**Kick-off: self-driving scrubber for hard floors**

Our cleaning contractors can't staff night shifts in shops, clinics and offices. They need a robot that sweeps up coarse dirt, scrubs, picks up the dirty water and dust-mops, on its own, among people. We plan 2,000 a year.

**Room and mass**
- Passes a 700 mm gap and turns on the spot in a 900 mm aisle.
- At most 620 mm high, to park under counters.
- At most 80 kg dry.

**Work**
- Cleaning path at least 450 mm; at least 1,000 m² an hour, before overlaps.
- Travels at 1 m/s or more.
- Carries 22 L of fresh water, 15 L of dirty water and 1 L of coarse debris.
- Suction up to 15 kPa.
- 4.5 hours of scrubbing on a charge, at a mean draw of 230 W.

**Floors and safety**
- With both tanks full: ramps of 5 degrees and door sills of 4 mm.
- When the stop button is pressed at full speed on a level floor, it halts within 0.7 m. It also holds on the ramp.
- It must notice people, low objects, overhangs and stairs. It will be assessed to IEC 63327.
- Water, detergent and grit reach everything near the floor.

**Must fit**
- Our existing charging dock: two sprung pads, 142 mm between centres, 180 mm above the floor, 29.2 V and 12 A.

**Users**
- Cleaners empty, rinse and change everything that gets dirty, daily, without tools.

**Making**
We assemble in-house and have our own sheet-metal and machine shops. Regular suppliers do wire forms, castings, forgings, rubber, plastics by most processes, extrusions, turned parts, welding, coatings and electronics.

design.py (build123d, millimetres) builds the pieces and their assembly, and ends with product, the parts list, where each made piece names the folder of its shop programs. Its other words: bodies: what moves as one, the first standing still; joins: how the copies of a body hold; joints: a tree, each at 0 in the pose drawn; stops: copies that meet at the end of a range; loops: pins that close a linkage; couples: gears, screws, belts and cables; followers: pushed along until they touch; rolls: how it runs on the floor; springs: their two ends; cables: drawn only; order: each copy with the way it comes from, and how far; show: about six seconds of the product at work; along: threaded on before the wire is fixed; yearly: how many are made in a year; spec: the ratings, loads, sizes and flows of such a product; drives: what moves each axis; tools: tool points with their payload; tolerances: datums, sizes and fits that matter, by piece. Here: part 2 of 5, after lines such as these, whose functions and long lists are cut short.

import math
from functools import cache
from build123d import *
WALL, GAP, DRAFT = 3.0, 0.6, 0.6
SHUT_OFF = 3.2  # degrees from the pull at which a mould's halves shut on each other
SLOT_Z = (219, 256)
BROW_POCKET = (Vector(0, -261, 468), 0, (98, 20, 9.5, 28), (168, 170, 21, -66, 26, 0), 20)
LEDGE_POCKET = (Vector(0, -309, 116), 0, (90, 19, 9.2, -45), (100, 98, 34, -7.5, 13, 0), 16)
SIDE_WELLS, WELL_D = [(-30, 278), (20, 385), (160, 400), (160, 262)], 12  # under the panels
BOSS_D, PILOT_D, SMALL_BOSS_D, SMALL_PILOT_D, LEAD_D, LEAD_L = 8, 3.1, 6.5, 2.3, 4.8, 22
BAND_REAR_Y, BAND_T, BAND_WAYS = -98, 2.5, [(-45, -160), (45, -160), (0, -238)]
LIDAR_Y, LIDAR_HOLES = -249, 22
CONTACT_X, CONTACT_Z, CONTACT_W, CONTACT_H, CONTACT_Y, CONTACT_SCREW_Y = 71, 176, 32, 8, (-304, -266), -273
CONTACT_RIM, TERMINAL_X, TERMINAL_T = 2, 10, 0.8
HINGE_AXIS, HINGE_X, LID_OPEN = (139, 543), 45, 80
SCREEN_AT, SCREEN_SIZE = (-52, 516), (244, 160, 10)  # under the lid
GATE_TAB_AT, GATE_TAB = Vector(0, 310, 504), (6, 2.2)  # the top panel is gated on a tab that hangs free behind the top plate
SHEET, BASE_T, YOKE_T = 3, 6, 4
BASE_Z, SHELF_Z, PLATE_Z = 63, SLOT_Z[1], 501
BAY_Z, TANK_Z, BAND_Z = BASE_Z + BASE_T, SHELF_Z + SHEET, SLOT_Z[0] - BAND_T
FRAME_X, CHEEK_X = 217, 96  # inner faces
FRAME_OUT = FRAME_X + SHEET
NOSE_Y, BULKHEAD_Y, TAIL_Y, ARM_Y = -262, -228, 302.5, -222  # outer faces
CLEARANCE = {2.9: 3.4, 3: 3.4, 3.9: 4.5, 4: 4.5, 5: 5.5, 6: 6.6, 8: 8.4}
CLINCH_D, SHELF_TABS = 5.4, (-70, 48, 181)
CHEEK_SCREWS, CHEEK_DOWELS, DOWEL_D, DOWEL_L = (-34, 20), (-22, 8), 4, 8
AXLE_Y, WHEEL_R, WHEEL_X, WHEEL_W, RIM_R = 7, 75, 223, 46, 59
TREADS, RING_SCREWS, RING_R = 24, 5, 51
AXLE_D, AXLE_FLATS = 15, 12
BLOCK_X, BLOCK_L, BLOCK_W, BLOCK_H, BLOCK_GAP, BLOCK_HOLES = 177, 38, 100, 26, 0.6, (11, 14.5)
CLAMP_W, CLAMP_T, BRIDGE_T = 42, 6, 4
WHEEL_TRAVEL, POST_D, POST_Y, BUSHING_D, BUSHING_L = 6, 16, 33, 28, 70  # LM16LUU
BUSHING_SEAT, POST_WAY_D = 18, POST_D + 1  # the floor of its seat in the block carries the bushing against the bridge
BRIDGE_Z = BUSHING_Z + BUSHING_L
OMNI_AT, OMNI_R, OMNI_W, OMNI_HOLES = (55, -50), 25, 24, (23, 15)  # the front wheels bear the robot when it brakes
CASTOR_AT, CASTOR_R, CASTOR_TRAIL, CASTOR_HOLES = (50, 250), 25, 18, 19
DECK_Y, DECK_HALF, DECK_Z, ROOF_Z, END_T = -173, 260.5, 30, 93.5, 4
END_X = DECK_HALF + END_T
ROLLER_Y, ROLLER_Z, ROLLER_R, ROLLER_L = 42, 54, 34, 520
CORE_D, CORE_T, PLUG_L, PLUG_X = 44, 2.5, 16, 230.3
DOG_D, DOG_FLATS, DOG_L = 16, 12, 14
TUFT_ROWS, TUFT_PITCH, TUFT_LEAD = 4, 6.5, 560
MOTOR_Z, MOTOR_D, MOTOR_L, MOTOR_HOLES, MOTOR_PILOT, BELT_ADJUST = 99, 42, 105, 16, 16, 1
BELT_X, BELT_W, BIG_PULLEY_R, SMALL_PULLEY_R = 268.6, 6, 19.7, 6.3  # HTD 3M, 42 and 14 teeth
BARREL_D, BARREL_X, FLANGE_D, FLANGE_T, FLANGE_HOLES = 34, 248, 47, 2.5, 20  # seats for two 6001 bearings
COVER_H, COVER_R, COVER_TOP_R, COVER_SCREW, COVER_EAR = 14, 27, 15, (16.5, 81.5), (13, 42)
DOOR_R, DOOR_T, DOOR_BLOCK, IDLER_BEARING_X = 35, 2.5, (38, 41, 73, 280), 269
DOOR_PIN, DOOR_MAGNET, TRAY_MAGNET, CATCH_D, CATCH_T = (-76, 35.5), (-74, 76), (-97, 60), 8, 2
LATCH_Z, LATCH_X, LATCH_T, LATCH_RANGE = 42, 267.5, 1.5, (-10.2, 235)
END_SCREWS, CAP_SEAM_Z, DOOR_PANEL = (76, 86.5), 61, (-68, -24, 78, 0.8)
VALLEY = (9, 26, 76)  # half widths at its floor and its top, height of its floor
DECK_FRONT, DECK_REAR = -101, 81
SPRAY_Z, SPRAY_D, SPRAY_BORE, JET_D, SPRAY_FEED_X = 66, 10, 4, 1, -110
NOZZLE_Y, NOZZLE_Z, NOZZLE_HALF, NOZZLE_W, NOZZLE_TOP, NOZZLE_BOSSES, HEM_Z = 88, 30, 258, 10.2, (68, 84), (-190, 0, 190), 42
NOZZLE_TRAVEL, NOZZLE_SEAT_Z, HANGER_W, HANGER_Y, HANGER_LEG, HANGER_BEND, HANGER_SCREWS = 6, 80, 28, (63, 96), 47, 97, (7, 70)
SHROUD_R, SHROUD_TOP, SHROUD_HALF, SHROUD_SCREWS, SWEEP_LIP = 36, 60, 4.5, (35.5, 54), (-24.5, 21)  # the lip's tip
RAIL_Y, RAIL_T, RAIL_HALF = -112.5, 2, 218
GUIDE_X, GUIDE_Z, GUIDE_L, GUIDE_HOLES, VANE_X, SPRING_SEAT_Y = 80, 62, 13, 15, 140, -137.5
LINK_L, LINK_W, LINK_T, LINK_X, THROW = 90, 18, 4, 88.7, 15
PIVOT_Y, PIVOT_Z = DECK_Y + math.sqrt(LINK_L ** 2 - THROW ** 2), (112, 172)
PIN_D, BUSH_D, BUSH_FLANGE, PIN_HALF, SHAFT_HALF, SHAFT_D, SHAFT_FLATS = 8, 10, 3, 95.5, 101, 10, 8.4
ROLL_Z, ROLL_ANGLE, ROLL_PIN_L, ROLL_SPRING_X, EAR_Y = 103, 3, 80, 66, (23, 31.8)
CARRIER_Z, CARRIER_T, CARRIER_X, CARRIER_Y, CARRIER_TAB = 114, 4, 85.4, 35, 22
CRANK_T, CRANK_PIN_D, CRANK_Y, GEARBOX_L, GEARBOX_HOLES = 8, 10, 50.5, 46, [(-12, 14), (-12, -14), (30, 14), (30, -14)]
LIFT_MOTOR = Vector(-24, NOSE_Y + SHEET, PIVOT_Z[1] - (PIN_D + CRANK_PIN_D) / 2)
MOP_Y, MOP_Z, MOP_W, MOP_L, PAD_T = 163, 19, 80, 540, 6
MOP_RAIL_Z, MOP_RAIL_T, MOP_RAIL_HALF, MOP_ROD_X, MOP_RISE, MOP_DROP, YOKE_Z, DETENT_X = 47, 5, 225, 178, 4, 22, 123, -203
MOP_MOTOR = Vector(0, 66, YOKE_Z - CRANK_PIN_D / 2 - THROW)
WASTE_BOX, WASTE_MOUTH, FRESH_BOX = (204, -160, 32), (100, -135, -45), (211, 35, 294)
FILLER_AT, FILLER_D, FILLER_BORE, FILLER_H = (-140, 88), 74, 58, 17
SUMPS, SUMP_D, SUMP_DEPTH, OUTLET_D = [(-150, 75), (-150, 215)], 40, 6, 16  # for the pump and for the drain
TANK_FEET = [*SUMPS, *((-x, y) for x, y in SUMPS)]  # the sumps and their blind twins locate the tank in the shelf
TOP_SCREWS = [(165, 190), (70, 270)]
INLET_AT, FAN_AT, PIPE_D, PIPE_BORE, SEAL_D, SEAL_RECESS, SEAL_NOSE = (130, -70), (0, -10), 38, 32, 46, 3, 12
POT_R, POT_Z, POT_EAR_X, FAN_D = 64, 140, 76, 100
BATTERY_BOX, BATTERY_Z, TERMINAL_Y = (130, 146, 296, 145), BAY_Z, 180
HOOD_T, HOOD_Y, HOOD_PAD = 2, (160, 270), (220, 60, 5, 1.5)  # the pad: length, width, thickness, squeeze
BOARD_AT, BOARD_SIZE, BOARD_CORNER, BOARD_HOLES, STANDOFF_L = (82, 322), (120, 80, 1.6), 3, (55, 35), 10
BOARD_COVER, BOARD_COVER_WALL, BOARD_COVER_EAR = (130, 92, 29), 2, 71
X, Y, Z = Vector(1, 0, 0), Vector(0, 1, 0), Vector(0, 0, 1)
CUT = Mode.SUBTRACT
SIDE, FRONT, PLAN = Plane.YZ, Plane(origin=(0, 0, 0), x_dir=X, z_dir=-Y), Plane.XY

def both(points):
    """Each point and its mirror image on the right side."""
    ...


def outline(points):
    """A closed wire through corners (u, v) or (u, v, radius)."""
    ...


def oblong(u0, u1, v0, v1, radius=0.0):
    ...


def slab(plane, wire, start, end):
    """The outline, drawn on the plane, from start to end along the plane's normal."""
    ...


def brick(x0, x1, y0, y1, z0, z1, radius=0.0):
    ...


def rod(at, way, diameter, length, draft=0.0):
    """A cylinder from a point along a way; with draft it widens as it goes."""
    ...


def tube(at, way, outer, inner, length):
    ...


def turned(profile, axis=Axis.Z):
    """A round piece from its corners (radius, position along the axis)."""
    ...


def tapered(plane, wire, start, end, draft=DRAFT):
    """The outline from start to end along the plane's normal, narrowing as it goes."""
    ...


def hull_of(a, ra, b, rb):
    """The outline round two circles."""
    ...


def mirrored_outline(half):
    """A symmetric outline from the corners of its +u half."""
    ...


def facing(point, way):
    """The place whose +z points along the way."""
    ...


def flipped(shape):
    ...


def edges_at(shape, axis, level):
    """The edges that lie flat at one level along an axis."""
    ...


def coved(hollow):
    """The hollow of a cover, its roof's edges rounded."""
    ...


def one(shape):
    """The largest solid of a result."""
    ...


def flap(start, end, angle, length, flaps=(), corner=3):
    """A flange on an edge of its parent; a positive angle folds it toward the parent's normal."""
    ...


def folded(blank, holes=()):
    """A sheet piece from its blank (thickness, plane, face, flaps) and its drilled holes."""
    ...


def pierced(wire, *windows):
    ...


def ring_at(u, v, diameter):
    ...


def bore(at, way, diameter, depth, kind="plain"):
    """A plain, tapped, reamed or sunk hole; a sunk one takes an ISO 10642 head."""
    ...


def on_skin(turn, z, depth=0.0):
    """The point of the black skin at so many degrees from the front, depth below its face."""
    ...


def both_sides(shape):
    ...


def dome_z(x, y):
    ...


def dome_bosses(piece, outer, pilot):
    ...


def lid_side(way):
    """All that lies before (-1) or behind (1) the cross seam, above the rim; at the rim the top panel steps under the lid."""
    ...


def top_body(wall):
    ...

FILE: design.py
@cache
def make_top_panel():
    (_, y, z), (wide, thick) = GATE_TAB_AT, GATE_TAB
    with BuildPart() as panel:
        add(top_body(0) & lid_side(1))
        add(coved(one(top_body(WALL))), mode=CUT)
        add(dome_bosses("Top panel", BOSS_D, PILOT_D))
        add(tapered(PLAN, oblong(-wide / 2, wide / 2, y - thick / 2, y + thick / 2), z, dome_z(0, y) - WALL / 2, -DRAFT))
    return one(panel.part)


# ---------------------------------------------------------------- fastenings
DECK = Pos(0, DECK_Y, 0)
DECK_ENDS = [DECK, DECK * Rot(0, 0, 180)]  # the right end is the left one turned round
BUTTON, SUNK, PAN, TAPPING, STUD = "ISO7380 M", "ISO10642 M", "ISO7045 M", "TAPPING ", "STUD M"
CAMERA_TAB_Z, CAMERA_TILT = 451, BROW_POCKET[2][3]
CAMERA_TAB = Plane(origin=Vector(0, BULKHEAD_Y - SHEET, CAMERA_TAB_Z) + (Y * SHEET).rotate(Axis.X, CAMERA_TILT), x_dir=X, z_dir=(-Y).rotate(Axis.X, CAMERA_TILT))
BROW_CAMERA = Plane(origin=CAMERA_TAB.from_local_coords((0, 28)), x_dir=X, z_dir=CAMERA_TAB.z_dir).location
CAMERA_DEPTH = 18
LEDGE_TAB_Z, LEDGE_TILT = 135, -LEDGE_POCKET[2][3]
LEDGE_TAB = Plane(origin=Vector(0, NOSE_Y - SHEET, LEDGE_TAB_Z) + (Y * SHEET).rotate(Axis.X, -LEDGE_TILT), x_dir=X, z_dir=(-Y).rotate(Axis.X, -LEDGE_TILT))
LEDGE_CAMERA = LEDGE_TAB.location * Pos(0, -42.5, 0)
# units on flanges: places, body (length, width, height), half the distance of their two screws, what carries them
UNITS = {
    "Pump": ([Pos(-152, 74, BAY_Z)], (70, 30, 40), 41, "Base plate"),
    "Valve": ([Pos(-180, 108, BAY_Z)], (26, 24, 42), 19, "Base plate"),
    "Ozone cell": ([Pos(-100, 104, BAY_Z)], (56, 28, 30), 34, "Base plate"),
    "Contactor": ([Pos(x, 91, BAY_Z) * Rot(0, 0, 90) for x in (122, 168)], (42, 40, 52), 27, "Base plate"),
    "Drive fuse": ([Pos(182, 218, BAY_Z) * Rot(0, 0, 90)], (42, 24, 24), 26, "Base plate"),
    "Waste level switch": ([Plane(origin=(FRAME_X, -28, 468), x_dir=Z, z_dir=-X).location], (22, 16, 11), 16, "Left frame"),
    "Fresh level switch": ([Plane(origin=(FRAME_X, 168, 280), x_dir=Y, z_dir=-X).location], (22, 16, 6), 16, "Left frame"),
    "Wheel driver": ([Plane(origin=(FRAME_OUT, 70, 203), x_dir=Y, z_dir=X).location], (104, 60, 24), 58, "Left frame"),
    "Brush driver": ([Plane(origin=(-FRAME_OUT, 70, 320), x_dir=-Y, z_dir=-X).location], (104, 60, 24), 58, "Right frame"),
    "Computer": ([Plane(origin=(0, BULKHEAD_Y + SHEET, 352), x_dir=Z, z_dir=Y).location], (110, 140, 40), 61, "Bulkhead"),
}
UNIT_FLANGE = 3
BOARD = Plane(origin=(FRAME_X + STANDOFF_L, *BOARD_AT), x_dir=Y, z_dir=X).location
BOARD_FOOT = BOARD * Pos(0, 0, SHEET - STANDOFF_L)
BOARD_SPOTS = [(a * BOARD_HOLES[0], b * BOARD_HOLES[1]) for a in (1, -1) for b in (1, -1)]
WHEELS = [Pos(0, AXLE_Y, WHEEL_R) * Rot(0, 0, turn) for turn in (0, 180)]
POSTS = [Vector(s * BLOCK_X, AXLE_Y + y, BAY_Z) for s in (1, -1) for y in (POST_Y, -POST_Y)]
DOWELS = [Vector(s * (CHEEK_X + 15), y, BAY_Z) for s in (1, -1) for y in CHEEK_DOWELS]
RING_SPOTS = [Vector(WHEEL_X + WHEEL_W / 2 - 2, 0, 0) + (Y * RING_R).rotate(Axis.X, -93 + 360 * k / RING_SCREWS) for k in range(RING_SCREWS)]
FLANGE_SPOTS = [(ROLLER_Y + FLANGE_HOLES * math.cos(math.radians(a)), ROLLER_Z + FLANGE_HOLES * math.sin(math.radians(a))) for a in (90, 210, 330)]
MOTOR_SPOTS = [(MOTOR_HOLES * a, MOTOR_Z + MOTOR_HOLES * b) for a, b in ((1, 0), (0, 1), (-1, 0), (0, -1))]
RAIL_SPOTS = [(x, -93) for x in (-190, -50, 50, 190)]
FOOT_SPOTS, LEAF_SPOTS, SCREEN_SPOTS = [(-8, -9), (8, -9)], [(x, y) for y in (-14, -42) for x in (-8, 8)], [(a * 116, b * 70) for a in (1, -1) for b in (1, -1)]


def along(points, way, places=(Location(),)):
    """Screw seats (point under the head, way of the shank), at each of the places."""
    return [((place * Pos(p)).position, (place * Pos(way)).position - place.position) for place in places for p in points]


def inward(points):
    """Seats on both sides, the screws pointing to the middle."""
    return [(p, X * -math.copysign(1, p.X)) for p in both(points)]


def grid(x, y, z, dx, dy):
    return [(x + a * dx, y + b * dy, z) for a in (1, -1) for b in (1, -1)]


# name: standard, seats, the piece that is clamped, its thickness, the piece that holds the thread. Machine screws are zinc-plated steel with a locking patch.
FASTENINGS = {
    "axle blocks": (BUTTON + "6x25", along(grid(BLOCK_X, 0, -AXLE_FLATS / 2 - CLAMP_T, *BLOCK_HOLES), Z, WHEELS), "Axle clamp", CLAMP_T, "Axle block"),
    "posts": (BUTTON + "8x16", along([p - Z * BASE_T for p in POSTS], Z), "Base plate", BASE_T, "Wheel post"),
    "bridges": (BUTTON + "8x16", along([(p.X, p.Y, BRIDGE_Z + BRIDGE_T) for p in POSTS], -Z), "Spring bridge", BRIDGE_T, "Wheel post"),
    "wheel rings": (PAN + "3x6", along(RING_SPOTS, -X, WHEELS), "", 0, "Wheel hub"),
    "castors": (BUTTON + "5x8", along(both(grid(*CASTOR_AT, BASE_Z - SHEET, CASTOR_HOLES, CASTOR_HOLES)), Z), "Castor plate", SHEET, "Base plate"),
    "front wheels": (BUTTON + "5x8", along(both(grid(*OMNI_AT, BASE_Z - SHEET, *OMNI_HOLES)), Z), "Omni bracket", SHEET, "Base plate"),
    "left cheek": (BUTTON + "5x8", along([(CHEEK_X + 15, y, BAY_Z + SHEET) for y in CHEEK_SCREWS], -Z), "Left cheek", SHEET, "Base plate"),
    "right cheek": (BUTTON + "5x8", along([(-CHEEK_X - 15, y, BAY_Z + SHEET) for y in CHEEK_SCREWS], -Z), "Right cheek", SHEET, "Base plate"),
    "left frame": (BUTTON + "5x8", along([(FRAME_X + 14, y, BAY_Z + SHEET) for y in (114, 178)], -Z), "Left frame", SHEET, "Base plate"),
    "right frame": (BUTTON + "5x8", along([(-FRAME_X - 14, y, BAY_Z + SHEET) for y in (114, 178)], -Z), "Right frame", SHEET, "Base plate"),
    "nose left": (BUTTON + "4x8", along([(CHEEK_X - 12, NOSE_Y, z) for z in (128, 200)], Y), "Nose plate", SHEET, "Left cheek"),
    "nose right": (BUTTON + "4x8", along([(12 - CHEEK_X, NOSE_Y, z) for z in (128, 200)], Y), "Nose plate", SHEET, "Right cheek"),
    "lift motor": (BUTTON + "4x8", along([LIFT_MOTOR + Vector(x, -SHEET, z) for x, z in GEARBOX_HOLES], Y), "Nose plate", SHEET, "Lift motor"),
    "mop motor": (BUTTON + "4x8", along([MOP_MOTOR + Vector(x, -SHEET, z) for x, z in GEARBOX_HOLES], Y), "Mop bracket", SHEET, "Lift motor"),
    "mop bracket": (BUTTON + "5x8", along([(x, MOP_MOTOR.Y - 16, BAY_Z + SHEET) for x in (-26, 44)], -Z), "Mop bracket", SHEET, "Base plate"),
    "mop rail": (BUTTON + "5x12", along(both([(MOP_ROD_X, MOP_Y, MOP_RAIL_Z - MOP_RAIL_T)]), Z), "Mop rail", MOP_RAIL_T, "Mop rod"),
    "yoke": (BUTTON + "5x12", along(both([(MOP_ROD_X, MOP_Y, YOKE_Z + YOKE_T)]), -Z), "Yoke", YOKE_T, "Mop rod"),
    "hood": (BUTTON + "5x8", along(both([(BATTERY_BOX[0] + 19, y, BATTERY_Z + HOOD_T) for y in (185, 250)]), -Z), "Battery hood", HOOD_T, "Base plate"),
    "band left": (BUTTON + "4x8", along([(CHEEK_X + 14, y, SLOT_Z[0]) for y in (-136, -110)], -Z), "Band", BAND_T, "Left cheek"),
    "band right": (BUTTON + "4x8", along([(-CHEEK_X - 14, y, SLOT_Z[0]) for y in (-136, -110)], -Z), "Band", BAND_T, "Right cheek"),
    "lidar": (TAPPING + "2.9x9.5", along(grid(0, LIDAR_Y, SLOT_Z[0] + 2, LIDAR_HOLES, LIDAR_HOLES), -Z), "Lidar", 2, "Band"),
    "contacts": (TAPPING + "3.9x19", along(both([(CONTACT_X, CONTACT_SCREW_Y, CONTACT_Z)]), Z), "Contact", CONTACT_H, "Band"),
    "terminals": (BUTTON + "4x8", along(both([(CONTACT_X - TERMINAL_X, CONTACT_SCREW_Y, CONTACT_Z - TERMINAL_T)]), Z), "Ring terminal", TERMINAL_T, "Contact"),
    "shelf left": (BUTTON + "4x8", along([(FRAME_OUT, y, SHELF_Z - 11) for y in SHELF_TABS], -X), "Left frame", SHEET, "Shelf"),
    "shelf right": (BUTTON + "4x8", along([(-FRAME_OUT, y, SHELF_Z - 11) for y in SHELF_TABS], X), "Right frame", SHEET, "Shelf"),
    "tail foot": (BUTTON + "5x8", along(both([(84, TAIL_Y - 15, BASE_Z - SHEET)]), Z), "Tail plate", SHEET, "Base plate"),
    "tail head": (BUTTON + "4x8", along(both([(45, TAIL_Y, SHELF_Z - 11)]), -Y), "Tail plate", SHEET, "Shelf"),
    "silencer": (STUD + "4x12", along(both([(POT_EAR_X, FAN_AT[1], SHELF_Z - 3.5)]), Z), "Silencer", 3.5, "Shelf"),
    "bulkhead": (STUD + "4x12", along(both([(84, BULKHEAD_Y + 15, TANK_Z + SHEET)]), -Z), "Bulkhead", SHEET, "Shelf"),
    "brow camera": (BUTTON + "3x6", along(both([(22, 0, -SHEET)]), Z, [BROW_CAMERA]), "Bulkhead", SHEET, "Camera"),
    "ledge camera": (BUTTON + "3x6", along(both([(22, 0, -SHEET)]), Z, [LEDGE_CAMERA]), "Nose plate", SHEET, "Camera"),
    **{name: (BUTTON + "4x8", along(both([(half, 0, UNIT_FLANGE)]), -Z, places), name, UNIT_FLANGE, carrier) for name, (places, _, half, carrier) in UNITS.items()},
    "board": (BUTTON + "3x6", along([(*spot, BOARD_SIZE[2]) for spot in BOARD_SPOTS], -Z, [BOARD]), "Power board", BOARD_SIZE[2], "Standoff"),
    "board cover": (BUTTON + "4x8", along(both([(BOARD_COVER_EAR, 0, BOARD_COVER_WALL)]), -Z, [BOARD_FOOT]), "Board cover", BOARD_COVER_WALL, "Left frame"),
    "front low": (TAPPING + "3.9x38", along(both([(85, BULKHEAD_Y + SHEET, 295)]), -Y), "Bulkhead", SHEET, "Front shell"),
    "front high": (TAPPING + "3.9x13", along(both([(85, BULKHEAD_Y + SHEET, 400)]), -Y), "Bulkhead", SHEET, "Front shell"),
    "ledge middle": (TAPPING + "3.9x38", along(both([(58, NOSE_Y + SHEET, 139)]), -Y), "Nose plate", SHEET, "Ledge"),
    "ledge left": (TAPPING + "3.9x38", along([(171, ARM_Y + SHEET, 143)], -Y), "Left frame", SHEET, "Ledge"),
    "ledge right": (TAPPING + "3.9x38", along([(-171, ARM_Y + SHEET, 143)], -Y), "Right frame", SHEET, "Ledge"),
    "top left": (BUTTON + "4x8", along([(FRAME_OUT + SHEET, y, PLATE_Z - 14) for y in (80, 124)], -X), "Top plate", SHEET, "Left frame"),
    "top right": (BUTTON + "4x8", along([(-FRAME_OUT - SHEET, y, PLATE_Z - 14) for y in (80, 124)], X), "Top plate", SHEET, "Right frame"),
    "top panel": (TAPPING + "3.9x13", along(both([(*spot, PLATE_Z) for spot in TOP_SCREWS]), Z), "Top plate", SHEET, "Top panel"),
    "hinge feet": (BUTTON + "4x8", along(both([(HINGE_X + x, HINGE_AXIS[0] + y, PLATE_Z) for x, y in FOOT_SPOTS]), Z), "Top plate", SHEET, "Hinge foot"),
    "hinge leaves": (TAPPING + "2.9x9.5", along(both([(HINGE_X + x, HINGE_AXIS[0] + y, HINGE_AXIS[1] - 4) for x, y in LEAF_SPOTS]), Z), "Hinge leaf", 3, "Lid"),
    "screen": (TAPPING + "2.9x9.5", along([(x, SCREEN_AT[0] + y, SCREEN_AT[1] + SCREEN_SIZE[2] - 3) for x, y in SCREEN_SPOTS], Z), "Screen", 3, "Lid"),
    "rear low": (BUTTON + "4x8", along(both([(76, TAIL_Y + WALL, z) for z in (100, 226)]), -Y), "Rear shell", WALL, "Tail plate"),
    "rear high": (BUTTON + "4x8", along(both([(66, TAIL_Y + WALL, PLATE_Z - 19)]), -Y), "Rear shell", WALL, "Top plate"),
    "left shell": (BUTTON + "4x8", along([(FRAME_OUT + WALL, *spot) for spot in SIDE_WELLS], -X), "Left shell", WALL, "Left frame"),
    "right shell": (BUTTON + "4x8", along([(-FRAME_OUT - WALL, *spot) for spot in SIDE_WELLS], X), "Right shell", WALL, "Right frame"),
    "deck front": (BUTTON + "4x16", along([(END_X + DOOR_T, -END_SCREWS[0], END_SCREWS[1])], -X, [DECK]), "Corner cap", DOOR_T + END_T, "Deck housing"),
    "deck ends": (BUTTON + "4x16", along([(END_X, END_SCREWS[0], END_SCREWS[1])], -X, DECK_ENDS) + along([(END_X, -END_SCREWS[0], END_SCREWS[1])], -X, DECK_ENDS[1:]), "End plate", END_T, "Deck housing"),
    "spray bar": (SUNK + "5x12", along([(END_X, 0, SPRAY_Z)], -X, DECK_ENDS), "End plate", END_T, "Spray bar"),
    "barrels": (SUNK + "3x6", along([(END_X + FLANGE_T, *spot) for spot in FLANGE_SPOTS], -X, DECK_ENDS), "Bearing barrel", FLANGE_T, "End plate"),
    "roller motors": (BUTTON + "4x10", along([(END_X, *spot) for spot in MOTOR_SPOTS], -X, DECK_ENDS), "End plate", END_T, "Roller motor"),
    "belt covers": (BUTTON + "3x6", along([(END_X + 3, *COVER_SCREW)], -X, DECK_ENDS), "Belt cover", 3, "End plate"),
    "cover ears": (SUNK + "3x6", along([(END_X + FLANGE_T, *COVER_EAR)], -X, DECK_ENDS), "Belt cover", FLANGE_T, "End plate"),
    "shroud": (SUNK + "3x10", along([(END_X, 0, z) for z in SHROUD_SCREWS], -X, DECK_ENDS), "End plate", END_T, "Shroud"),
    "hangers": (BUTTON + "4x10", along([(x + s * HANGER_SCREWS[0], HANGER_SCREWS[1], ROOF_Z + SHEET) for x in NOZZLE_BOSSES for s in (1, -1)], -Z, [DECK]), "Nozzle hanger", SHEET, "Deck housing"),
    "nozzle": (TAPPING + "2.9x16", along([(x, NOZZLE_Y, ROOF_Z + SHEET + 1) for x in NOZZLE_BOSSES], -Z, [DECK]), "Guide sleeve", 10, "Nozzle"),
    "tray rail": (BUTTON + "4x8", along([(*spot, ROOF_Z) for spot in RAIL_SPOTS], -Z, [DECK]), "Deck housing", WALL, "Tray rail"),
    "guides": (STUD + "3x10", along(both([(GUIDE_X + s * GUIDE_HOLES, RAIL_Y - 4, GUIDE_Z) for s in (1, -1)]), Y, [DECK]), "Bumper guide", 4, "Tray rail"),
    "bumper sensors": (STUD + "3x10", along(both([(VANE_X + s * 11, RAIL_Y - 4, GUIDE_Z) for s in (1, -1)]), Y, [DECK]), "Bumper sensor", 4, "Tray rail"),
    "bumper": (TAPPING + "2.9x16", along(both([(GUIDE_X, RAIL_Y - 8, GUIDE_Z)]), -Y, [DECK]), "Guide sleeve", 10, "Bumper"),
}

# sheet that is too thin for a thread takes clinch nuts or studs
THIN = {**dict.fromkeys(("Left cheek", "Right cheek", "Left frame", "Right frame", "Shelf", "Bulkhead", "Top plate", "Tail plate"), SHEET), "Tray rail": RAIL_T}
CLINCHED = [(holder, at + way * (grip + THIN[holder]), way) for standard, seats, _, grip, holder in FASTENINGS.values() if holder in THIN and not standard.startswith(STUD) for at, way in seats]


def screw_size(standard):
    return [float(v) for v in standard.split(" ")[1].lstrip("M").split("x")]


def holes_in(piece):
    """The clearance holes of a piece: where each starts, its way, diameter and depth."""
    return [(at, way, CLEARANCE[screw_size(standard)[0]], grip, *["sunk"] * standard.startswith(SUNK)) for standard, seats, clamped, grip, _ in FASTENINGS.values() if clamped == piece for at, way in seats]


def threads_in(piece):
    """Where the screws enter the piece that holds their thread, and their way."""
    return [(at + way * grip, way) for _, seats, _, grip, holder in FASTENINGS.values() if holder == piece for at, way in seats]


def sheet_holes(piece, thickness=SHEET):
    """A plate's clearance holes, and its tapped holes or the seats of its clinch nuts and studs."""
    return holes_in(piece) + [(at + way * grip, way, CLINCH_D if piece in THIN and not standard.startswith(STUD) else screw_size(standard)[0], thickness, "reamed" if piece in THIN else "tapped")
                              for standard, seats, _, grip, holder in FASTENINGS.values() if holder == piece for at, way in seats]


def screw_name(standard):
    kind, size = standard.split(" ")
    return {"ISO7380": "Button screw ", "ISO10642": "Sunk screw ", "ISO7045": "Pan screw ", "TAPPING": "Tapping screw ", "STUD": "Stud "}[kind] + size


def make_screw(standard):
    d, length = screw_size(standard)
    if standard.startswith(SUNK):
        head, high = [(d / 2, -0.62 * d), (1.12 * d, 0)], 0
    else:
        wide, high = ((0.95 if d < 6 else 0.875) * d, 0.55 * d) if standard.startswith(BUTTON) else (0.94 * d, 0.8 * d)
        head = [(d / 2, 0), (wide, 0), (wide, 0.25 * high), (0.8 * wide, 0.7 * high), (0.45 * wide, high)]
    point = (0.1 * d, 0.8 * d) if standard.startswith(TAPPING) else (0.38 * d, 0.12 * d)
    with BuildPart() as screw:
        add(turned([(0, -length), (point[0], -length), (d / 2, point[1] - length), *head, (0, high)]))
        with BuildSketch(PLAN.offset(high)):
            RegularPolygon(0.32 * d, 6)
        extrude(amount=-0.35 * d, mode=CUT)
    return screw.part


def screws(standard):
    """All copies of one screw, in the order of the fastenings."""
    screw = make_screw(standard)
    return [facing(at, -way) * screw for size, seats, *_ in FASTENINGS.values() if size == standard for at, way in seats]


def studs(standard):
    d, length = screw_size(standard)
    stud = solid_of([(d / 2, 0), (d / 2, length - 0.12 * d), (0.38 * d, length)], Axis.Z)
    return [facing(at + way * (grip + THIN[holder]), -way) * stud for size, seats, _, grip, holder in FASTENINGS.values() if size == standard for at, way in seats]


def make_lock_nut(d):
    flats = 1.5 * d + 1
    with BuildPart() as nut:
        with BuildSketch():
            RegularPolygon(flats / 2, 6, major_radius=False)
        extrude(amount=0.8 * d)
        add(solid_of([(0.47 * flats, 0.8 * d), (0.4 * flats, d + 1)], Axis.Z))
        add(rod((0, 0, 0), Z, d, d + 1), mode=CUT)
    return nut.part


def lock_nuts(standard):
    nut = make_lock_nut(screw_size(standard)[0])
    return [facing(at, -way) * nut for size, seats, *_ in FASTENINGS.values() if size == standard for at, way in seats]


def make_clinch_nut():
    return turned([(2, -0.9), (CLINCH_D / 2, -0.9), (CLINCH_D / 2, 0), (3.95, 0), (3.95, 2), (2, 2)])


def screws_of(*names):
    """The copies' names for these fastenings."""
    counts, found = {}, []
    for name, (standard, seats, *_) in FASTENINGS.items():
        first = counts.get(standard, 0)
        counts[standard] = first + len(seats)
        found += [f"{screw_name(standard)}-{first + k + 1}" for k in range(len(seats)) if name in names]
    return found


# ---------------------------------------------------------------- frame
def side_plane(side, inner_x, thickness=SHEET):
    return SIDE.offset(inner_x if side > 0 else -inner_x - thickness)


def skin_arcs(z, depth, first, last, count):
    """Arcs that follow the skin at one height."""
    points = [on_skin(first + (last - first) * k / (2 * count), z, depth) for k in range(2 * count + 1)]
    return [Edge.make_three_point_arc(*(Vector(p.X, p.Y) for p in points[k:k + 3])) for k in range(0, 2 * count, 2)]


def closed_arcs(arcs, half):
    """Arcs from the right side round the front to the left, closed at the rear by the corners of the left half."""
    end = arcs[-1].position_at(1)
    rest = mirrored_outline([(end.X, end.Y), *half])
    return Wire([*arcs, *(e for e in rest.edges() if abs(e.position_at(0.5).X) > 1e-4 or abs(e.position_at(0.5).Y - end.Y) > 1e-4)])


def base_plate_blank():
    """Two tongues carry the front wheels, and the axle clamps move in two notches."""
    side, tongue, notch = BLOCK_X + BLOCK_L / 2, OMNI_AT[0] + OMNI_HOLES[0] + 10, CLAMP_W / 2 + 1.5
    gap, tip = OMNI_AT[0] - OMNI_HOLES[0] - 10, OMNI_AT[1] - 23
    edge = mirrored_outline([(gap, tip + 14, 5), (gap, tip, 8), (tongue, tip, 8), (tongue, -46, 4), (side, -46, 6), (side, AXLE_Y - notch, 2), (side - 46, AXLE_Y - notch, 5),
                             (side - 46, AXLE_Y + notch, 5), (side, AXLE_Y + notch, 2), (side, 92, 4), (242, 92, 6), (242, 198, 20), (198, 260, 40), (120, TAIL_Y - 5.5, 40)])
    return BASE_T, PLAN.offset(BASE_Z), pierced(edge, oblong(-70, 70, -20, 30, 15), ring_at(DETENT_X, MOP_Y, 14)), []


def base_plate_holes():
    return sheet_holes("Base plate", BASE_T) + [(p, -Z, 14, BASE_T, "reamed") for p in both([(MOP_ROD_X, MOP_Y, BAY_Z)])] + [(p, -Z, DOWEL_D - 0.03, BASE_T, "reamed") for p in DOWELS]


def make_base_plate():
    return folded(base_plate_blank(), base_plate_holes())


def frame_blank(side):
    foot, arm = BAY_Z + 2 * SHEET, -184
    slant = (arm - ARM_Y - 2 * SHEET) * math.sqrt(2)
    edge = outline([(arm, 128), (-85, 128, 10), (-48, 162, 30), (62, 162, 30), (98, 120, 20), (98, foot), (194, foot), (194, 425, 20), (146, PLATE_Z - 6, 5), (62, PLATE_Z - 6), (62, PLATE_Z),
                    (-40, PLATE_Z, 5), (-95, 420, 20), (-95, 206, 5), (-125, 206, 5), (-160, 158, 10), (arm, 158)])
    windows = [oblong(-80, -8, 176, 230, 12), oblong(116, 178, 96, 150, 12), oblong(141, 182, 170, 230, 12), oblong(-10, 125, 420, 468, 12), oblong(-72, 0, 305, 360, 12)]
    return SHEET, side_plane(side, FRAME_X), pierced(edge, *windows), [flap((98, foot), (194, foot), 90 * side, 18), flap((arm, 128), (arm, 158), -45 * side, slant, [(-45 * side, 20)])]


def left_frame_blank():
    return frame_blank(1)


def right_frame_blank():
    return frame_blank(-1)


def left_frame_holes():
    return sheet_holes("Left frame") + [((BOARD * Pos(*spot, -STANDOFF_L)).position, X, 4.2, SHEET, "reamed") for spot in BOARD_SPOTS]


def make_left_frame():
    return folded(left_frame_blank(), left_frame_holes())


def make_right_frame():
    return folded(right_frame_blank(), sheet_holes("Right frame"))


CHEEK_TAB = (-25, 5)  # it keys into the shelf


def cheek_blank(side):
    foot, nose, top = BAY_Z + 2 * SHEET, NOSE_Y + 3 * SHEET, BAND_Z - 2 * SHEET
    edge = outline([(nose, 118), (-215, 118, 10), (-195, 102, 10), (-60, 102, 8), (-46, foot), (32, foot), (32, 140, 20), (15, SHELF_Z, 3), (CHEEK_TAB[1], SHELF_Z), (CHEEK_TAB[1], TANK_Z - 0.5),
                    (CHEEK_TAB[0], TANK_Z - 0.5), (CHEEK_TAB[0], SHELF_Z), (-40, SHELF_Z, 3), (-75, top, 10), (nose, top)])
    windows = [*(ring_at(DECK_Y, z + THROW, 16) for z in PIVOT_Z), oblong(-150, -108, 128, 185, 12), oblong(-55, 5, 120, 205, 14), oblong(-238, -198, 140, 192, 12)]
    return SHEET, side_plane(side, CHEEK_X), pierced(edge, *windows), [flap((-146, top), (-100, top), 90 * side, 18), flap((-46, foot), (32, foot), 90 * side, 20), flap((nose, 118), (nose, top), -90 * side, 18)]


def cheek_holes(side):
    pivots = [(Vector(side * CHEEK_X, PIVOT_Y, z), X * side, BUSH_D, SHEET, "reamed") for z in PIVOT_Z]
    return sheet_holes("Left cheek" if side > 0 else "Right cheek") + pivots + [(p, Z, DOWEL_D + 0.05, SHEET, "reamed") for p in DOWELS if p.X * side > 0]


def make_left_cheek():
    return folded(cheek_blank(1), cheek_holes(1))


def make_right_cheek():
    return folded(cheek_blank(-1), cheek_holes(-1))


GROMMET_D, TOP_WAY = (26, 16), (60, -190)  # the holes for cables


def nose_plate_blank():
    """A tab that slopes forward carries the ledge's camera."""
    edge = mirrored_outline([(30, LEDGE_TAB_Z), (30, LEDGE_TAB_Z + 3, 1.5), (34, LEDGE_TAB_Z + 3, 1.5), (34, 106, 4), (CHEEK_X, 106, 4), (CHEEK_X, BAND_Z, 4)])
    return SHEET, FRONT.offset(-NOSE_Y - SHEET), pierced(edge, *(oblong(s * 58 - 12, s * 58 + 12, 186, 204, 6) for s in (1, -1))), [flap((-30, LEDGE_TAB_Z), (30, LEDGE_TAB_Z), LEDGE_TILT, 53)]


def nose_plate_holes():
    return sheet_holes("Nose plate") + [(at, way, 12, SHEET) for at, way in along([(0, 0, -SHEET)], Z, [LEDGE_CAMERA])]


def make_nose_plate():
    return folded(nose_plate_blank(), nose_plate_holes())


SHELF_WAYS = [(-48, -174), (48, -174), (0, 274)]


def shelf_blank():
    side, rear = FRAME_X - 2 * SHEET, TAIL_Y - 3 * SHEET
    edge = closed_arcs(skin_arcs(TANK_Z, WALL + 0.6, -56.5, 56.5, 8), [(side, -100, 3), (side, 200, 30), (185, 268, 50), (110, rear, 30)])
    windows = [*(ring_at(*at, SEAL_D) for at in (INLET_AT, FAN_AT)), *(ring_at(*at, SUMP_D + 4) for at in TANK_FEET), *(ring_at(*at, GROMMET_D[0]) for at in SHELF_WAYS),
               *(oblong(s * (CHEEK_X + SHEET / 2) - 2, s * (CHEEK_X + SHEET / 2) + 2, CHEEK_TAB[0] - 0.5, CHEEK_TAB[1] + 0.5) for s in (1, -1))]
    return SHEET, PLAN.offset(SHELF_Z), pierced(edge, *windows), [flap((-70, rear), (70, rear), -90, 15), *(flap((s * side, y - 12), (s * side, y + 12), -90, 15) for s in (1, -1) for y in SHELF_TABS)]


def make_shelf():
    return folded(shelf_blank(), sheet_holes("Shelf"))


def tail_plate_blank():
    foot = BASE_Z + SHEET
    face = pierced(outline([(-95, foot), (95, foot), (95, SHELF_Z - 2, 6), (-95, SHELF_Z - 2, 6)]), oblong(-58, 58, 110, 205, 12))
    return SHEET, FRONT.offset(-TAIL_Y), face, [flap((-95, foot), (95, foot), 90, 18)]


def make_tail_plate():
    return folded(tail_plate_blank(), sheet_holes("Tail plate"))


def bulkhead_blank():
    foot = TANK_Z + 2 * SHEET
    edge = mirrored_outline([(100, foot), (100, PLATE_Z, 4), (54, PLATE_Z, 4), (54, CAMERA_TAB_Z - 4, 1.5), (50, CAMERA_TAB_Z - 4, 1.5), (50, CAMERA_TAB_Z)])
    return SHEET, FRONT.offset(-BULKHEAD_Y - SHEET), pierced(edge), [flap((-50, CAMERA_TAB_Z), (50, CAMERA_TAB_Z), CAMERA_TILT, 40), flap((-100, foot), (100, foot), -90, 18)]


def bulkhead_holes():
    return sheet_holes("Bulkhead") + [(at, way, 14, SHEET) for at, way in along([(0, 0, -SHEET)], Z, [BROW_CAMERA])]


def make_bulkhead():
    return folded(bulkhead_blank(), bulkhead_holes())


def top_plate_blank():
    side, rear = FRAME_OUT - SHEET, TAIL_Y - 2 * SHEET
    edge = closed_arcs(skin_arcs(PLATE_Z, WALL + 1.5, -88, 88, 12), [(side, 58, 2), (side, 215, 30), (180, 272, 50), (110, rear, 30)])
    half, front, back = WASTE_BOX
    windows = [mirrored_outline([(half + 2, front - 2, 67), (half + 2, back + 2, 22)]), ring_at(*FILLER_AT, FILLER_D + 3), ring_at(*TOP_WAY, GROMMET_D[1])]
    return SHEET, PLAN.offset(PLATE_Z), pierced(edge, *windows), [flap((-85, rear), (85, rear), -90, 24), *(flap((s * side, 66), (s * side, 138), -90, 18) for s in (1, -1))]


def make_top_plate():
    return folded(top_plate_blank(), sheet_holes("Top plate"))


HOOD_H = BATTERY_BOX[3] + HOOD_PAD[2] - HOOD_PAD[3]


def battery_hood_blank():
    """It presses the battery down through a foam pad; its front lip takes a collision."""
    half, front, (start, rear) = BATTERY_BOX[0] + 1 - HOOD_T, BATTERY_BOX[1] - 1 + HOOD_T, HOOD_Y
    face = pierced(oblong(-half, half, front, rear), oblong(-26, 26, TERMINAL_Y - 15, TERMINAL_Y + 20, 5))
    legs = [flap((s * half, start), (s * half, rear), -90, HOOD_H - 3 * HOOD_T, [(90, 20)]) for s in (1, -1)]
    return HOOD_T, PLAN.offset(BATTERY_Z + HOOD_H), face, [*legs, flap((20 - half, front), (half - 20, front), -90, 24)]


def make_battery_hood():
    return folded(battery_hood_blank(), holes_in("Battery hood"))


def make_hood_pad():
    with BuildPart() as pad:
        with BuildSketch():
            Rectangle(*HOOD_PAD[:2])
        extrude(amount=HOOD_PAD[2])
    return pad.part


def axle_block_line():
    """The block's section; its groove locates the axle and is shallower than the flats, so that it clamps."""
    groove, foot, wing = AXLE_D / 2 + 0.03, CLAMP_W / 2, BLOCK_W / 2
    return symmetric([(groove, AXLE_FLATS), (groove, BLOCK_GAP), (foot, BLOCK_GAP), (foot, WHEEL_TRAVEL), (wing, WHEEL_TRAVEL), (wing, BLOCK_H)])


def axle_block_holes():
    return [(Vector(p), -Z, 6, BLOCK_H, "tapped") for p in grid(0, 0, BLOCK_H, *BLOCK_HOLES)]


def make_axle_block():
    with BuildPart() as block:
        with BuildSketch(SIDE):
            Polygon(*axle_block_line(), align=None)
        extrude(amount=BLOCK_L / 2, both=True)
        with Locations((0, POST_Y, BLOCK_H), (0, -POST_Y, BLOCK_H)):
            CounterBoreHole(POST_WAY_D / 2, BUSHING_D / 2, BUSHING_SEAT)
        add([bore(*hole) for hole in axle_block_holes()], mode=CUT)
    return block.part


def axle_clamp_blank():
    holes = [ring_at(x, y, CLEARANCE[6]) for x, y, _ in grid(0, 0, 0, *BLOCK_HOLES)]
    return CLAMP_T, PLAN.offset(-CLAMP_T), pierced(oblong(-BLOCK_L / 2, BLOCK_L / 2, -CLAMP_W / 2, CLAMP_W / 2, 3), *holes), []


def make_axle_clamp():
    return folded(axle_clamp_blank())


def spring_bridge_blank():
    r = WHEEL_SPRING["outer"] / 2
    return BRIDGE_T, PLAN, pierced(oblong(-r, r, -POST_Y - r, POST_Y + r, r), *(ring_at(0, y, CLEARANCE[8]) for y in (POST_Y, -POST_Y))), []


def make_spring_bridge():
    return folded(spring_bridge_blank())


# ---------------------------------------------------------------- brush deck
def housing_section(inset=0.0):
    """The roof with its valley for the motors and the drafted rear wall, as corners (y, z) from the front."""
    floor, top, floor_z = VALLEY
    slant = 0.41 * inset
    return [(DECK_FRONT, ROOF_Z - inset, 0), (-top - slant, ROOF_Z - inset, 5 - inset), (-floor - slant, floor_z - inset, 2 + inset), (floor + slant, floor_z - inset, 2 + inset),
            (top + slant, ROOF_Z - inset, 5 - inset), (DECK_REAR - inset, ROOF_Z - inset, 4.5 - inset), (DECK_REAR + 1.2 - inset, HEM_Z, 0)]


LUG_L, HANGER_LUG_H = 14, 9.5
ROLL_STOP_Z = ROLL_Z + (CARRIER_Z - ROLL_Z) / math.cos(math.radians(ROLL_ANGLE)) - (ROLL_SPRING_X + 4.5) * math.tan(math.radians(ROLL_ANGLE)) - 0.02


def housing_holes():
    ends = [(Vector(s * DECK_HALF, y, END_SCREWS[1]), X * -s, 4, LUG_L, "tapped") for s in (1, -1) for y in (END_SCREWS[0], -END_SCREWS[0])]
    hangers = [(at - DECK.position, way, 4, HANGER_LUG_H, "tapped") for at, way in threads_in("Deck housing") if way.Z < -0.5]
    return ends + hangers + [(Vector(0, s * (EAR_Y[1] + 0.2), ROLL_Z), Y * -s, BUSH_D, 10, "reamed") for s in (1, -1)]


def lug_pins():
    """The cored holes in the lugs at the left end, which are drilled out and tapped."""
    return [rod((DECK_HALF - LUG_L - 0.5, s * END_SCREWS[0], END_SCREWS[1]), X, 2.6, LUG_L + 1.5, 1) for s in (1, -1)]


@cache
def housing_casting():
    low = END_SCREWS[1] - 5.5
    with BuildPart() as housing:
        add(slab(SIDE, outline(housing_section() + housing_section(WALL)[::-1]), -DECK_HALF, DECK_HALF))
        for y0, y1 in ((-END_SCREWS[0] - 6, -END_SCREWS[0] + 6), (END_SCREWS[0] - 6, DECK_REAR - 1)):  # lugs for the end plates
            lug = tapered(PLAN, oblong(DECK_HALF - LUG_L, DECK_HALF + 10, y0, y1, 2), ROOF_Z - 1, low, 2) & brick(0, DECK_HALF, -120, 120, 0, 120)
            add(both_sides(lug))
        add([tapered(PLAN, oblong(x - HANGER_W / 2 + 1, x + HANGER_W / 2 - 1, HANGER_SCREWS[1] - 5.5, HANGER_SCREWS[1] + 5.5, 5), ROOF_Z - 1, ROOF_Z - HANGER_LUG_H, 2)
             for x in NOZZLE_BOSSES])  # lugs for the nozzle's hangers
        ear = outline([(-14, ROOF_Z - 7), (14, ROOF_Z - 7), (9, ROLL_Z + 9, 8), (-9, ROLL_Z + 9, 8)])  # for the roll pin
        pair = slab(FRONT, ear, -40, 40) & slab(SIDE, outline([(EAR_Y[0], ROOF_Z - 4.5), (EAR_Y[1], ROOF_Z - 1), (EAR_Y[1] - 0.4, ROLL_Z + 10), (EAR_Y[0] + 0.6, ROLL_Z + 10)]), -20, 20)
        add([pair, pair.mirror(Plane.XZ)])
        add([rod(p, -Z, 9, ROLL_STOP_Z - VALLEY[2] + 1, 1) for p in both([(ROLL_SPRING_X, 0, ROLL_STOP_Z)])])  # spring seats and roll stops
        add([*(rod(p, -Z, 4.6, 40, 1.5) for p in both([(ROLL_SPRING_X, 0, ROLL_STOP_Z - WALL)])), *lug_pins(), *(flipped(pin) for pin in lug_pins())], mode=CUT)
        add([rod((SPRAY_FEED_X, 0, VALLEY[2] + 1), -Z, 7.4, 6), *(bore(at - DECK.position, *rest) for at, *rest in holes_in("Deck housing"))], mode=CUT)
        add(both_sides(slab(PLAN, outline([(DECK_HALF - 6, DECK_FRONT - 1), (DECK_HALF + 1, DECK_FRONT - 1), (DECK_HALF + 1, DECK_FRONT + 6)]), 80, 100)), mode=CUT)
    return one(housing.part)


def make_deck_housing():
    with BuildPart() as housing:
        add(housing_casting())
        add([bore(*hole) for hole in housing_holes()], mode=CUT)
    return housing.part


def belt_slot(spot, diameter):
    """A slot along the belt, in which the motor is shifted to tension it."""
    way = Vector(ROLLER_Y, ROLLER_Z - MOTOR_Z).normalized() * BELT_ADJUST
    return hull_of(tuple(Vector(*spot) - way), diameter / 2, tuple(Vector(*spot) + way), diameter / 2)


def end_plate_blank():
    top = ROOF_Z + 2.5
    edge = outline([(-88, DECK_Z, 3), (78.5, DECK_Z, 8), (78.5, 79, 2), (83, 82, 2), (83, top, 4), (27, top, 5), (22, MOTOR_Z + 23, 20), (-22, MOTOR_Z + 23, 20), (-27, top, 5), (-88, top, 4)])
    door = [ring_at(-ROLLER_Y, ROLLER_Z, 2 * DOOR_R), oblong(-ROLLER_Y - 28, -ROLLER_Y + 28, 10, 40)]
    slots = [belt_slot((0, MOTOR_Z), MOTOR_PILOT + 0.4), *(belt_slot(spot, CLEARANCE[4]) for spot in MOTOR_SPOTS)]
    return END_T, SIDE.offset(DECK_HALF), pierced(edge, *door, ring_at(ROLLER_Y, ROLLER_Z, BARREL_D + 0.4), *slots), []


def end_plate_holes():
    spots = [*((spot, 3, "tapped") for spot in (*FLANGE_SPOTS, COVER_SCREW, COVER_EAR)), ((0, LATCH_Z), 4, "tapped"), *(((0, z), CLEARANCE[3], "sunk") for z in SHROUD_SCREWS),
             ((0, SPRAY_Z), CLEARANCE[5], "sunk"), (DOOR_PIN, 3.5, "plain"), *(((s * END_SCREWS[0], END_SCREWS[1]), CLEARANCE[4], "plain") for s in (1, -1))]
    return [(Vector(END_X, *spot), -X, d, END_T, kind) for spot, d, kind in spots]


def make_end_plate():
    return folded(end_plate_blank(), end_plate_holes())


def barrel_holes():
    return [(Vector(END_X + FLANGE_T, y - ROLLER_Y, z - ROLLER_Z), -X, CLEARANCE[3], FLANGE_T, "sunk") for y, z in FLANGE_SPOTS]


BARREL_OUTSIDE = [(BARREL_D / 2 - 0.5, BARREL_X), (BARREL_D / 2, BARREL_X + 0.5), (BARREL_D / 2, END_X), (FLANGE_D / 2, END_X), (FLANGE_D / 2, END_X + FLANGE_T)]
BARREL_BORE = [(14.5, BARREL_X), (13.99, BARREL_X + 0.5), (13.99, BARREL_X + 18), (12.5, BARREL_X + 18), (12.5, END_X + FLANGE_T)]  # its lip takes the roller's thrust


def make_bearing_barrel():
    with BuildPart() as barrel:
        add(turned(BARREL_OUTSIDE + BARREL_BORE[::-1], Axis.X))
        add([bore(*hole) for hole in barrel_holes()], mode=CUT)
    return barrel.part


CORE_HALF = ROLLER_L / 2 - 0.5
SPINDLE_X, IDLER_X = PLUG_X + 3, CORE_HALF - PLUG_L + 3  # the tips of the two dogs
# corners (radius, x) of the two spindles, from the dog outward
SPINDLE = [(DOG_D / 2 - 1, SPINDLE_X), (DOG_D / 2, SPINDLE_X + 1), (DOG_D / 2, BARREL_X + 2), (6.005, BARREL_X + 2), (6.005, BARREL_X + 17.5), (5.5, BARREL_X + 18),
           (5.03, BARREL_X + 18), (5.03, BELT_X + BELT_W + 0.5), (4.5, BELT_X + BELT_W + 1)]
IDLER = [(DOG_D / 2 - 1, IDLER_X), (DOG_D / 2, IDLER_X + 1), (DOG_D / 2, END_X - 2), (5.5, END_X - 2), (5.5, IDLER_BEARING_X), (4.004, IDLER_BEARING_X), (4.004, IDLER_BEARING_X + 5.5), (3.5, IDLER_BEARING_X + 6)]


def solid_of(profile, axis=Axis.X):
    return turned([(0, profile[0][1]), *profile, (0, profile[-1][1])], axis)


def dog_spindle(profile):
    tip = profile[0][1]
    with BuildPart() as spindle:
        add(solid_of(profile))
        add([brick(tip - 1, tip + DOG_L, s * DOG_FLATS / 2, s * DOG_D, -DOG_D, DOG_D) for s in (1, -1)], mode=CUT)
    return spindle.part


def make_drive_spindle():
    return dog_spindle(SPINDLE)


def make_idler_spindle():
    return dog_spindle(IDLER)


def make_roller_core():
    with BuildPart() as core:
        with BuildSketch(SIDE):
            Circle(CORE_D / 2)
            Circle(CORE_D / 2 - CORE_T, mode=CUT)
        extrude(amount=CORE_HALF, both=True)
    return core.part


def make_roller_plug():
    """A cup whose hub takes the two flats of a dog."""
    outer = CORE_D - 2 * CORE_T - 0.1
    with BuildPart() as plug:
        add(rod((0, 0, 0), X, outer - 0.3, PLUG_L, DRAFT))
        add(rod((2.5, 0, 0), X, outer - 5, PLUG_L, 1) - rod((PLUG_L + 1, 0, 0), -X, DOG_D + 4.5, PLUG_L, 1), mode=CUT)
        add(rod((2.5, 0, 0), X, DOG_D + 0.3, PLUG_L, DRAFT) & tapered(SIDE, oblong(-DOG_FLATS / 2 - 0.15, DOG_FLATS / 2 + 0.15, -10, 10), 2.5, PLUG_L + 1, -DRAFT), mode=CUT)
        fillet([e for e in edges_at(plug, X, 2.5) if e.is_closed], 1.2)  # the groove's floor
        fillet([e for e in edges_at(plug, X, 2.5) if not e.is_closed], 0.8)  # the socket's floor, clear of the dog's tip
        fillet(edges_at(plug, X, 0), 3.5)
    return plug.part


@cache
def make_bristle_sleeve():
    root, count = CORE_D / 2 + 2, int(ROLLER_L / TUFT_PITCH)
    tuft = Solid.make_box(2.6, 2.6, ROLLER_R - root + 0.95, Plane(origin=(-1.3, -1.3, root - 1)))
    spots = [(k - (count - 1) / 2) * TUFT_PITCH for k in range(count)]
    with BuildPart() as sleeve:
        add(tube((-ROLLER_L / 2, 0, 0), X, 2 * root, CORE_D + 0.1, ROLLER_L))
        add([Pos(x, 0, 0) * Rot(360 * (row / TUFT_ROWS + x / TUFT_LEAD) + 15, 0, 0) * tuft for x in spots for row in range(TUFT_ROWS)], clean=False)
    return one(sleeve.part)


def make_microfibre_sleeve():
    return tube((-ROLLER_L / 2, 0, 0), X, 2 * ROLLER_R, CORE_D + 0.1, ROLLER_L)


def cover_body(wall):
    body = tapered(SIDE, hull_of((ROLLER_Y, ROLLER_Z), COVER_R - wall, (0, MOTOR_Z), COVER_TOP_R - wall), END_X - (5 if wall else 0), END_X + COVER_H - wall, 1)
    body = body.fillet(3.5 - wall, body.faces().sort_by(Axis.X)[-1].edges())
    return body - rod((END_X + 3 - 1.5 * wall, *COVER_SCREW), X, 6.6 + 1.6 * wall, COVER_H + 5, 1)


def cover_ear():
    return slab(SIDE, hull_of(COVER_EAR, 4.6, (COVER_EAR[0] + 8, COVER_EAR[1] + 4), 6), END_X, END_X + FLANGE_T)


def motor_screw_notches():
    return [slab(SIDE, belt_slot(spot, 8.2), END_X - 1, END_X + 2.6) for spot in MOTOR_SPOTS]


def make_belt_cover():
    with BuildPart() as cover:
        add([cover_body(0), cover_ear()])
        add(cover_body(2), mode=CUT)
        add(rod((END_X - 1, *COVER_SCREW), X, CLEARANCE[3], 5), mode=CUT)
        add([*motor_screw_notches(), bore(Vector(END_X + FLANGE_T, *COVER_EAR), -X, CLEARANCE[3], FLANGE_T, "sunk")], mode=CUT)
    return one(cover.part)


def door_block(wall):
    wide, low, high, out = DOOR_BLOCK
    block = tapered(SIDE, oblong(-ROLLER_Y - wide / 2 + wall, -ROLLER_Y + wide / 2 - wall, low + wall, high - wall, 5 - wall), END_X - 5 * bool(wall) + 1, out - wall, 2)
    return block.fillet(3.5 - wall, block.faces().sort_by(Axis.X)[-1].edges())


DOOR_SEAT_D, DOOR_SEAT_L = 19.03, 6


def door_seat(diameter):
    return rod((IDLER_BEARING_X - 2, -ROLLER_Y, ROLLER_Z), X, diameter, DOOR_SEAT_L + 2)


def door_ring(corners):
    """A ring round the roller's axis from its corners (x, radius, rounding)."""
    return Solid.revolve(Face(outline(corners)), 360, Axis.X).translate((0, -ROLLER_Y, ROLLER_Z))


def door_moulding():
    centre, face, roof = Vector(0, -ROLLER_Y, ROLLER_Z), END_X + 0.05, DOOR_BLOCK[3] - 2
    inner, outer, hub = DOOR_R - 2.35, DOOR_R - 0.35, 11.5
    # the spigot's outer foot keeps clear of the end plate's edge
    spigot = door_ring([(face + 0.5, inner - 1.2), (face, inner - 1.2), (face, inner, 1), (face - 3, inner), (face - 3, outer), (face, outer, 0.3), (face, outer + 0.5), (face + 0.5, outer + 0.5)])
    housing = door_ring([(IDLER_BEARING_X, 0), (IDLER_BEARING_X, hub), (roof, hub + 0.15, 1), (roof, hub + 1.5), (roof + 0.5, hub + 1.5), (roof + 0.5, 0)])
    front, rear, top, raised = DOOR_PANEL
    with BuildPart() as door:
        add(slab(SIDE, outline([(-ROLLER_Y - 38, DECK_Z, 2), (-ROLLER_Y + 38, DECK_Z, 2), (-ROLLER_Y + 38, ROLLER_Z + 38, 30), (-ROLLER_Y - 38, ROLLER_Z + 38, 20)]), face, face + DOOR_T))
        add([door_block(0), spigot & brick(200, 300, -120, 20, DECK_Z + 5, 120), rod((face - 3, *DOOR_PIN), X, 3, 3.5)])
        add(slab(SIDE, outline([(front, DECK_Z), (rear, DECK_Z), (rear, top, 3), (front, top, 6)]), face, face + DOOR_T + raised))
        add(slab(SIDE, oblong(rear - 7, rear - 2, DECK_Z, DOOR_BLOCK[1] + 3), face, face + DOOR_T + 2 * raised))  # the rib under the block
        add(slab(SIDE, oblong(front - 2, -ROLLER_Y, top + 6, top + 6.8), face + DOOR_T - 0.6, face + DOOR_T), mode=CUT)  # seam
        add(door_block(2), mode=CUT)
        add(rod((face + CATCH_T + 1.2, *DOOR_MAGNET), -X, CATCH_D + 2, CATCH_T, 8))  # a magnet holds the edge that is far from the latch
        add(rod((face, *DOOR_MAGNET), X, CATCH_D + 0.2, CATCH_T), mode=CUT)
        add(housing & door_block(0.5))  # seat for a 698 bearing
        add(brick(END_X - 1, END_X + 5, -6, 0, DECK_Z - 1, LATCH_Z + 6), mode=CUT)  # clears the latch's hub
        add(slab(SIDE, oblong(-90, -END_SCREWS[0] + 5, END_SCREWS[1] - 4.3, 100, 2), END_X - 1, END_X + 5), mode=CUT)  # clears the end plate's screw
        add([door_seat(DOOR_SEAT_D - 0.8), rod(centre + X * roof, -X, 15.5, 4, 5)], mode=CUT)
        fillet([edge for edge in edges_at(door, X, roof) if edge.is_closed], 1)
    return one(door.part)


def make_roller_door():
    with BuildPart() as door:
        add(door_moulding())
        add(door_seat(DOOR_SEAT_D), mode=CUT)
    return door.part


def latch_blank():
    return LATCH_T, SIDE, pierced(outline([(-5.4, -5.4, 5.3), (5.4, -5.4, 5.3), (5.4, 8, 10), (1.5, 21.5, 2), (-8.5, 21.5, 2), (-5.4, 6, 10)]), ring_at(0, 0, 5.3)), []


def make_latch():
    return folded(latch_blank())


def corner_body(wall):
    low = DECK_Z + wall
    corners = [(DECK_FRONT + wall, low, 14 - wall), (-81 + 30 * wall, low), (-81 + 30 * wall, ROOF_Z - 4 + 5 * wall), (DECK_FRONT + wall, ROOF_Z - 4 + 5 * wall)]
    return tapered(SIDE, outline(corners), END_X + DOOR_T - wall, END_X - 17 - wall, -1)


def corner_relief():
    return tapered(SIDE, oblong(-89, 0, 0, 120), END_X, 200, -SHUT_OFF)


def skid_slot():
    return brick(END_X - 11, END_X - 4, DECK_FRONT - 5, DECK_FRONT + 9, DECK_Z + 3.5, DECK_Z + 11)

def make_corner_cap():
    with BuildPart() as corner:
        add(corner_body(0))
        split(bisect_by=PLAN.offset(ROOF_Z - 4.1), keep=Keep.BOTTOM)
        add(slab(SIDE, oblong(-86, -END_SCREWS[0] + 4.5, END_SCREWS[1] - 3.5, END_SCREWS[1] + 6, 2), END_X, END_X + DOOR_T))
        add([corner_body(DOOR_T), corner_relief(), rod((END_X - 1, -END_SCREWS[0], END_SCREWS[1]), X, CLEARANCE[4], 5), skid_slot()], mode=CUT)
        add(brick(200, 300, -120, 0, CAP_SEAM_Z - 0.4, CAP_SEAM_Z + 0.4) - corner_body(0.6), mode=CUT)  # seam
    return one(corner.part)


def spray_bar_holes():
    jets = [(Vector(x, 0, 0) + (Y * SPRAY_D / 2).rotate(Axis.X, -30), (-Y).rotate(Axis.X, -30), JET_D, SPRAY_D / 2, "plain") for x in range(-225, 226, 50)]
    return jets + [(Vector(s * DECK_HALF, 0, 0), X * -s, 5, 13, "tapped") for s in (1, -1)] + [(Vector(SPRAY_FEED_X, 0, SPRAY_D / 2), -Z, 4, SPRAY_D / 2, "reamed")]


def make_spray_bar():
    with BuildPart() as bar:
        add(tube((-DECK_HALF, 0, 0), X, SPRAY_D, SPRAY_BORE, 2 * DECK_HALF))
        add([bore(*hole) for hole in spray_bar_holes()], mode=CUT)
    return bar.part


def shroud_y(z):
    """The face that follows the brush."""
    return math.sqrt(SHROUD_R ** 2 - (z - ROLLER_Z) ** 2) - ROLLER_Y


LIP_KEY = (-10.5, -8, 3)  # the groove for the lip: from y, to y, depth


def shroud_line():
    """The brush carries the dirt up this face and throws it over its top into the tray"""
    face = [(shroud_y(z), z) for z in (SHROUD_TOP, ROLLER_Z - 10, DECK_Z)]
    front, rear, deep = LIP_KEY
    corners = [face[2], (front, DECK_Z), (front, DECK_Z + deep), (rear, DECK_Z + deep), (rear, DECK_Z), (SHROUD_HALF, DECK_Z), (SHROUD_HALF, SHROUD_TOP), face[0]]
    return Wire([Edge.make_three_point_arc(*face), *Wire.make_polygon(corners, close=False).edges()])


def shroud_holes():
    reliefs = [(Vector(s * DECK_HALF, 0, LATCH_Z), X * -s, CLEARANCE[4], 3, "plain") for s in (1, -1)]  # for the tips of the latches' screws
    return [(Vector(s * DECK_HALF, 0, z), X * -s, 3, 11, "tapped") for s in (1, -1) for z in SHROUD_SCREWS] + reliefs


def make_shroud():
    with BuildPart() as shroud:
        extrude(SIDE * Face(shroud_line()), DECK_HALF, X, both=True)
        add([bore(*hole) for hole in shroud_holes()], mode=CUT)
    return shroud.part


def sweep_lip_line():
    """A ramp from just above the floor to the shroud, keyed into it."""
    (y, z), (front, rear, deep) = SWEEP_LIP, LIP_KEY
    return [(shroud_y(DECK_Z), DECK_Z), (y, z + 0.5), (y + 1.5, z), (rear, DECK_Z - 1), (rear, DECK_Z + deep), (front, DECK_Z + deep), (front, DECK_Z)]


def make_sweep_lip():
    with BuildPart() as lip:
        with BuildSketch(SIDE):
            Polygon(*sweep_lip_line(), align=None)
        extrude(amount=ROLLER_L / 2, both=True)
    return lip.part


CUP_AT, CUP_TOP = Vector(INLET_AT[0], INLET_AT[1] - DECK_Y, NOZZLE_Z), 112


def nozzle_top(x):
    low, high = NOZZLE_TOP
    return low + (high - low) * min(1, (NOZZLE_HALF - x) / (NOZZLE_HALF - CUP_AT.X - 20), (x + NOZZLE_HALF) / (NOZZLE_HALF + CUP_AT.X - 20))


def nozzle_body(wall):
    """A flat funnel, open at the bottom."""
    half, low = NOZZLE_HALF - wall, NOZZLE_Z - 3 * wall
    end, peak = (z - wall for z in NOZZLE_TOP)
    front = outline([(-half, low), (half, low), (half - 0.6, end), (CUP_AT.X + 20, peak), (CUP_AT.X - 20, peak), (0.6 - half, end)])
    side = mirrored_outline([(NOZZLE_W / 2 - wall, low), (NOZZLE_W / 2 - 0.65 - wall, 90)]).translate((NOZZLE_Y, 0, 0))
    body = slab(FRONT, front, -NOZZLE_Y - 10, -NOZZLE_Y + 10) & slab(SIDE, side, -300, 300)
    return body.fillet(1.2, [e for e in body.edges() if e.center().Z > NOZZLE_Z and (e.length > NOZZLE_W or abs(e.center().X) > half - 1)]) if wall else body


def mouth_line(grow):
    """The outline of the nozzle's mouth, so much further out."""
    return oblong(-NOZZLE_HALF - grow, NOZZLE_HALF + grow, -NOZZLE_W / 2 - grow, NOZZLE_W / 2 + grow)
